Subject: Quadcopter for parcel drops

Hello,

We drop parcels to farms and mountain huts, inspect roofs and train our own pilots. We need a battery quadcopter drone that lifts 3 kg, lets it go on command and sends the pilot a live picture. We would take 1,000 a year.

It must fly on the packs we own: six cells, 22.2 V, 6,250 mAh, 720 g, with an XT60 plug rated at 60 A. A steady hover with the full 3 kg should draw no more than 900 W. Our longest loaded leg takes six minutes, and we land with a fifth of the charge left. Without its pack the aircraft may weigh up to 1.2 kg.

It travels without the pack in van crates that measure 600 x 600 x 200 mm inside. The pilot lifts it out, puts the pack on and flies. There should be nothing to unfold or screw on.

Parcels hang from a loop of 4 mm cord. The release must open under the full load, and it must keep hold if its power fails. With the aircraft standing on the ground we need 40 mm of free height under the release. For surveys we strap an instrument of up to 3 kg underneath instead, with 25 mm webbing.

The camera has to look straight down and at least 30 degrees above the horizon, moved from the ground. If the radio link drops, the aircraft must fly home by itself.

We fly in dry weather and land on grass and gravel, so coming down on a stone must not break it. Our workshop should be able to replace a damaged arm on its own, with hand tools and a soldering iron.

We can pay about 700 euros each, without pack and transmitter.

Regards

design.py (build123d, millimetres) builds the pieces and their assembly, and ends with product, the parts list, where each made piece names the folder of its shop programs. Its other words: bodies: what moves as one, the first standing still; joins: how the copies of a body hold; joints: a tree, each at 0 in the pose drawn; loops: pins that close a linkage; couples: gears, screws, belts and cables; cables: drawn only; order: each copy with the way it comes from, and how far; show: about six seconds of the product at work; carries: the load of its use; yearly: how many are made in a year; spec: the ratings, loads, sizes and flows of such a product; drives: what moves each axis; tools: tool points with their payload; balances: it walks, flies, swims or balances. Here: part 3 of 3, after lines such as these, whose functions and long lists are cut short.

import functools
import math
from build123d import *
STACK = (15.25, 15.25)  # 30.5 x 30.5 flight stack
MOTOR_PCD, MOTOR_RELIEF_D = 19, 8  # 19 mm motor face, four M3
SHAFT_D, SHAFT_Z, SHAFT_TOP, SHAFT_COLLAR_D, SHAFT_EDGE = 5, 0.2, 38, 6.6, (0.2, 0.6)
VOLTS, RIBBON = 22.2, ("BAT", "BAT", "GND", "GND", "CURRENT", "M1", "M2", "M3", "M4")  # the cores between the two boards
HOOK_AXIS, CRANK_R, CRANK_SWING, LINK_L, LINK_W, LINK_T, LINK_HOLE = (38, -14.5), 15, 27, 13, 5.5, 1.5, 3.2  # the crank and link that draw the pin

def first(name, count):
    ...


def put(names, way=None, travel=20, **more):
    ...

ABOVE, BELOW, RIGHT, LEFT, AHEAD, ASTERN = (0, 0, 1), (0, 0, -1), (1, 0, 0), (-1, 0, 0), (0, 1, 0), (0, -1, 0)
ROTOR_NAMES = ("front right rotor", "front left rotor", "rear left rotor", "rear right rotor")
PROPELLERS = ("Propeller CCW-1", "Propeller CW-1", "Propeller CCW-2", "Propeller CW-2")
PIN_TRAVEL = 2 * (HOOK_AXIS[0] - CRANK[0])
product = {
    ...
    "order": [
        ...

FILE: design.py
        put("@carrier", BELOW), put(first("Load screw", 7), BELOW),
        put(["Hook servo-1", "Hook servo output-1"], RIGHT), put(first("Hook servo washer", 4), RIGHT), put(first("Hook servo screw", 4), RIGHT),
        put("Hook pin-1", ASTERN, 40),
        {"group": "crank", "steps": [put("Servo horn-1"), put("Hook link-1", RIGHT), put("Link screw-1", RIGHT)]},
        put("@crank", LEFT), put("Horn screw-1", LEFT), put("Link screw-2", LEFT),
        put(list(PROPELLERS), ABOVE), put(first("Propeller nut", 4), ABOVE),
    ],
    "show": [
        {"move": {name: 700 for name in ROTOR_NAMES}, "seconds": 1, "steady": True},
        {"move": {**{name: 2100 for name in ROTOR_NAMES}, "camera tilt": 45}, "seconds": 1, "steady": True},
        {"move": {**{name: 4200 for name in ROTOR_NAMES}, "camera tilt": -90}, "seconds": 1.5, "steady": True},
        {"move": {**{name: 5600 for name in ROTOR_NAMES}, "hook": 2 * CRANK_SWING}, "seconds": 1, "steady": True},
        {"move": {**{name: 7700 for name in ROTOR_NAMES}, "hook": 0, "camera tilt": 0}, "seconds": 1.5, "steady": True},
    ],
    "spec": {"grams": 1060, "volts": VOLTS, "watts": 900,
             "work": [{"drive": "hook", "by": "motor", "out": "hook pin", "travel": round(PIN_TRAVEL, 1), "newtons": 30, "rated": 2000}],
             "loads": [{"on": name, "newtons": 23, "way": ABOVE} for name in first("Motor base", 2)],  # one arm of each hand
             "mates": [["Bottom plate-1", f"holes {2 * STACK[0]}"], ["Arm-1", f"PCD {MOTOR_PCD}"], ["Motor shaft-1", f"M{SHAFT_D}"]]},
}
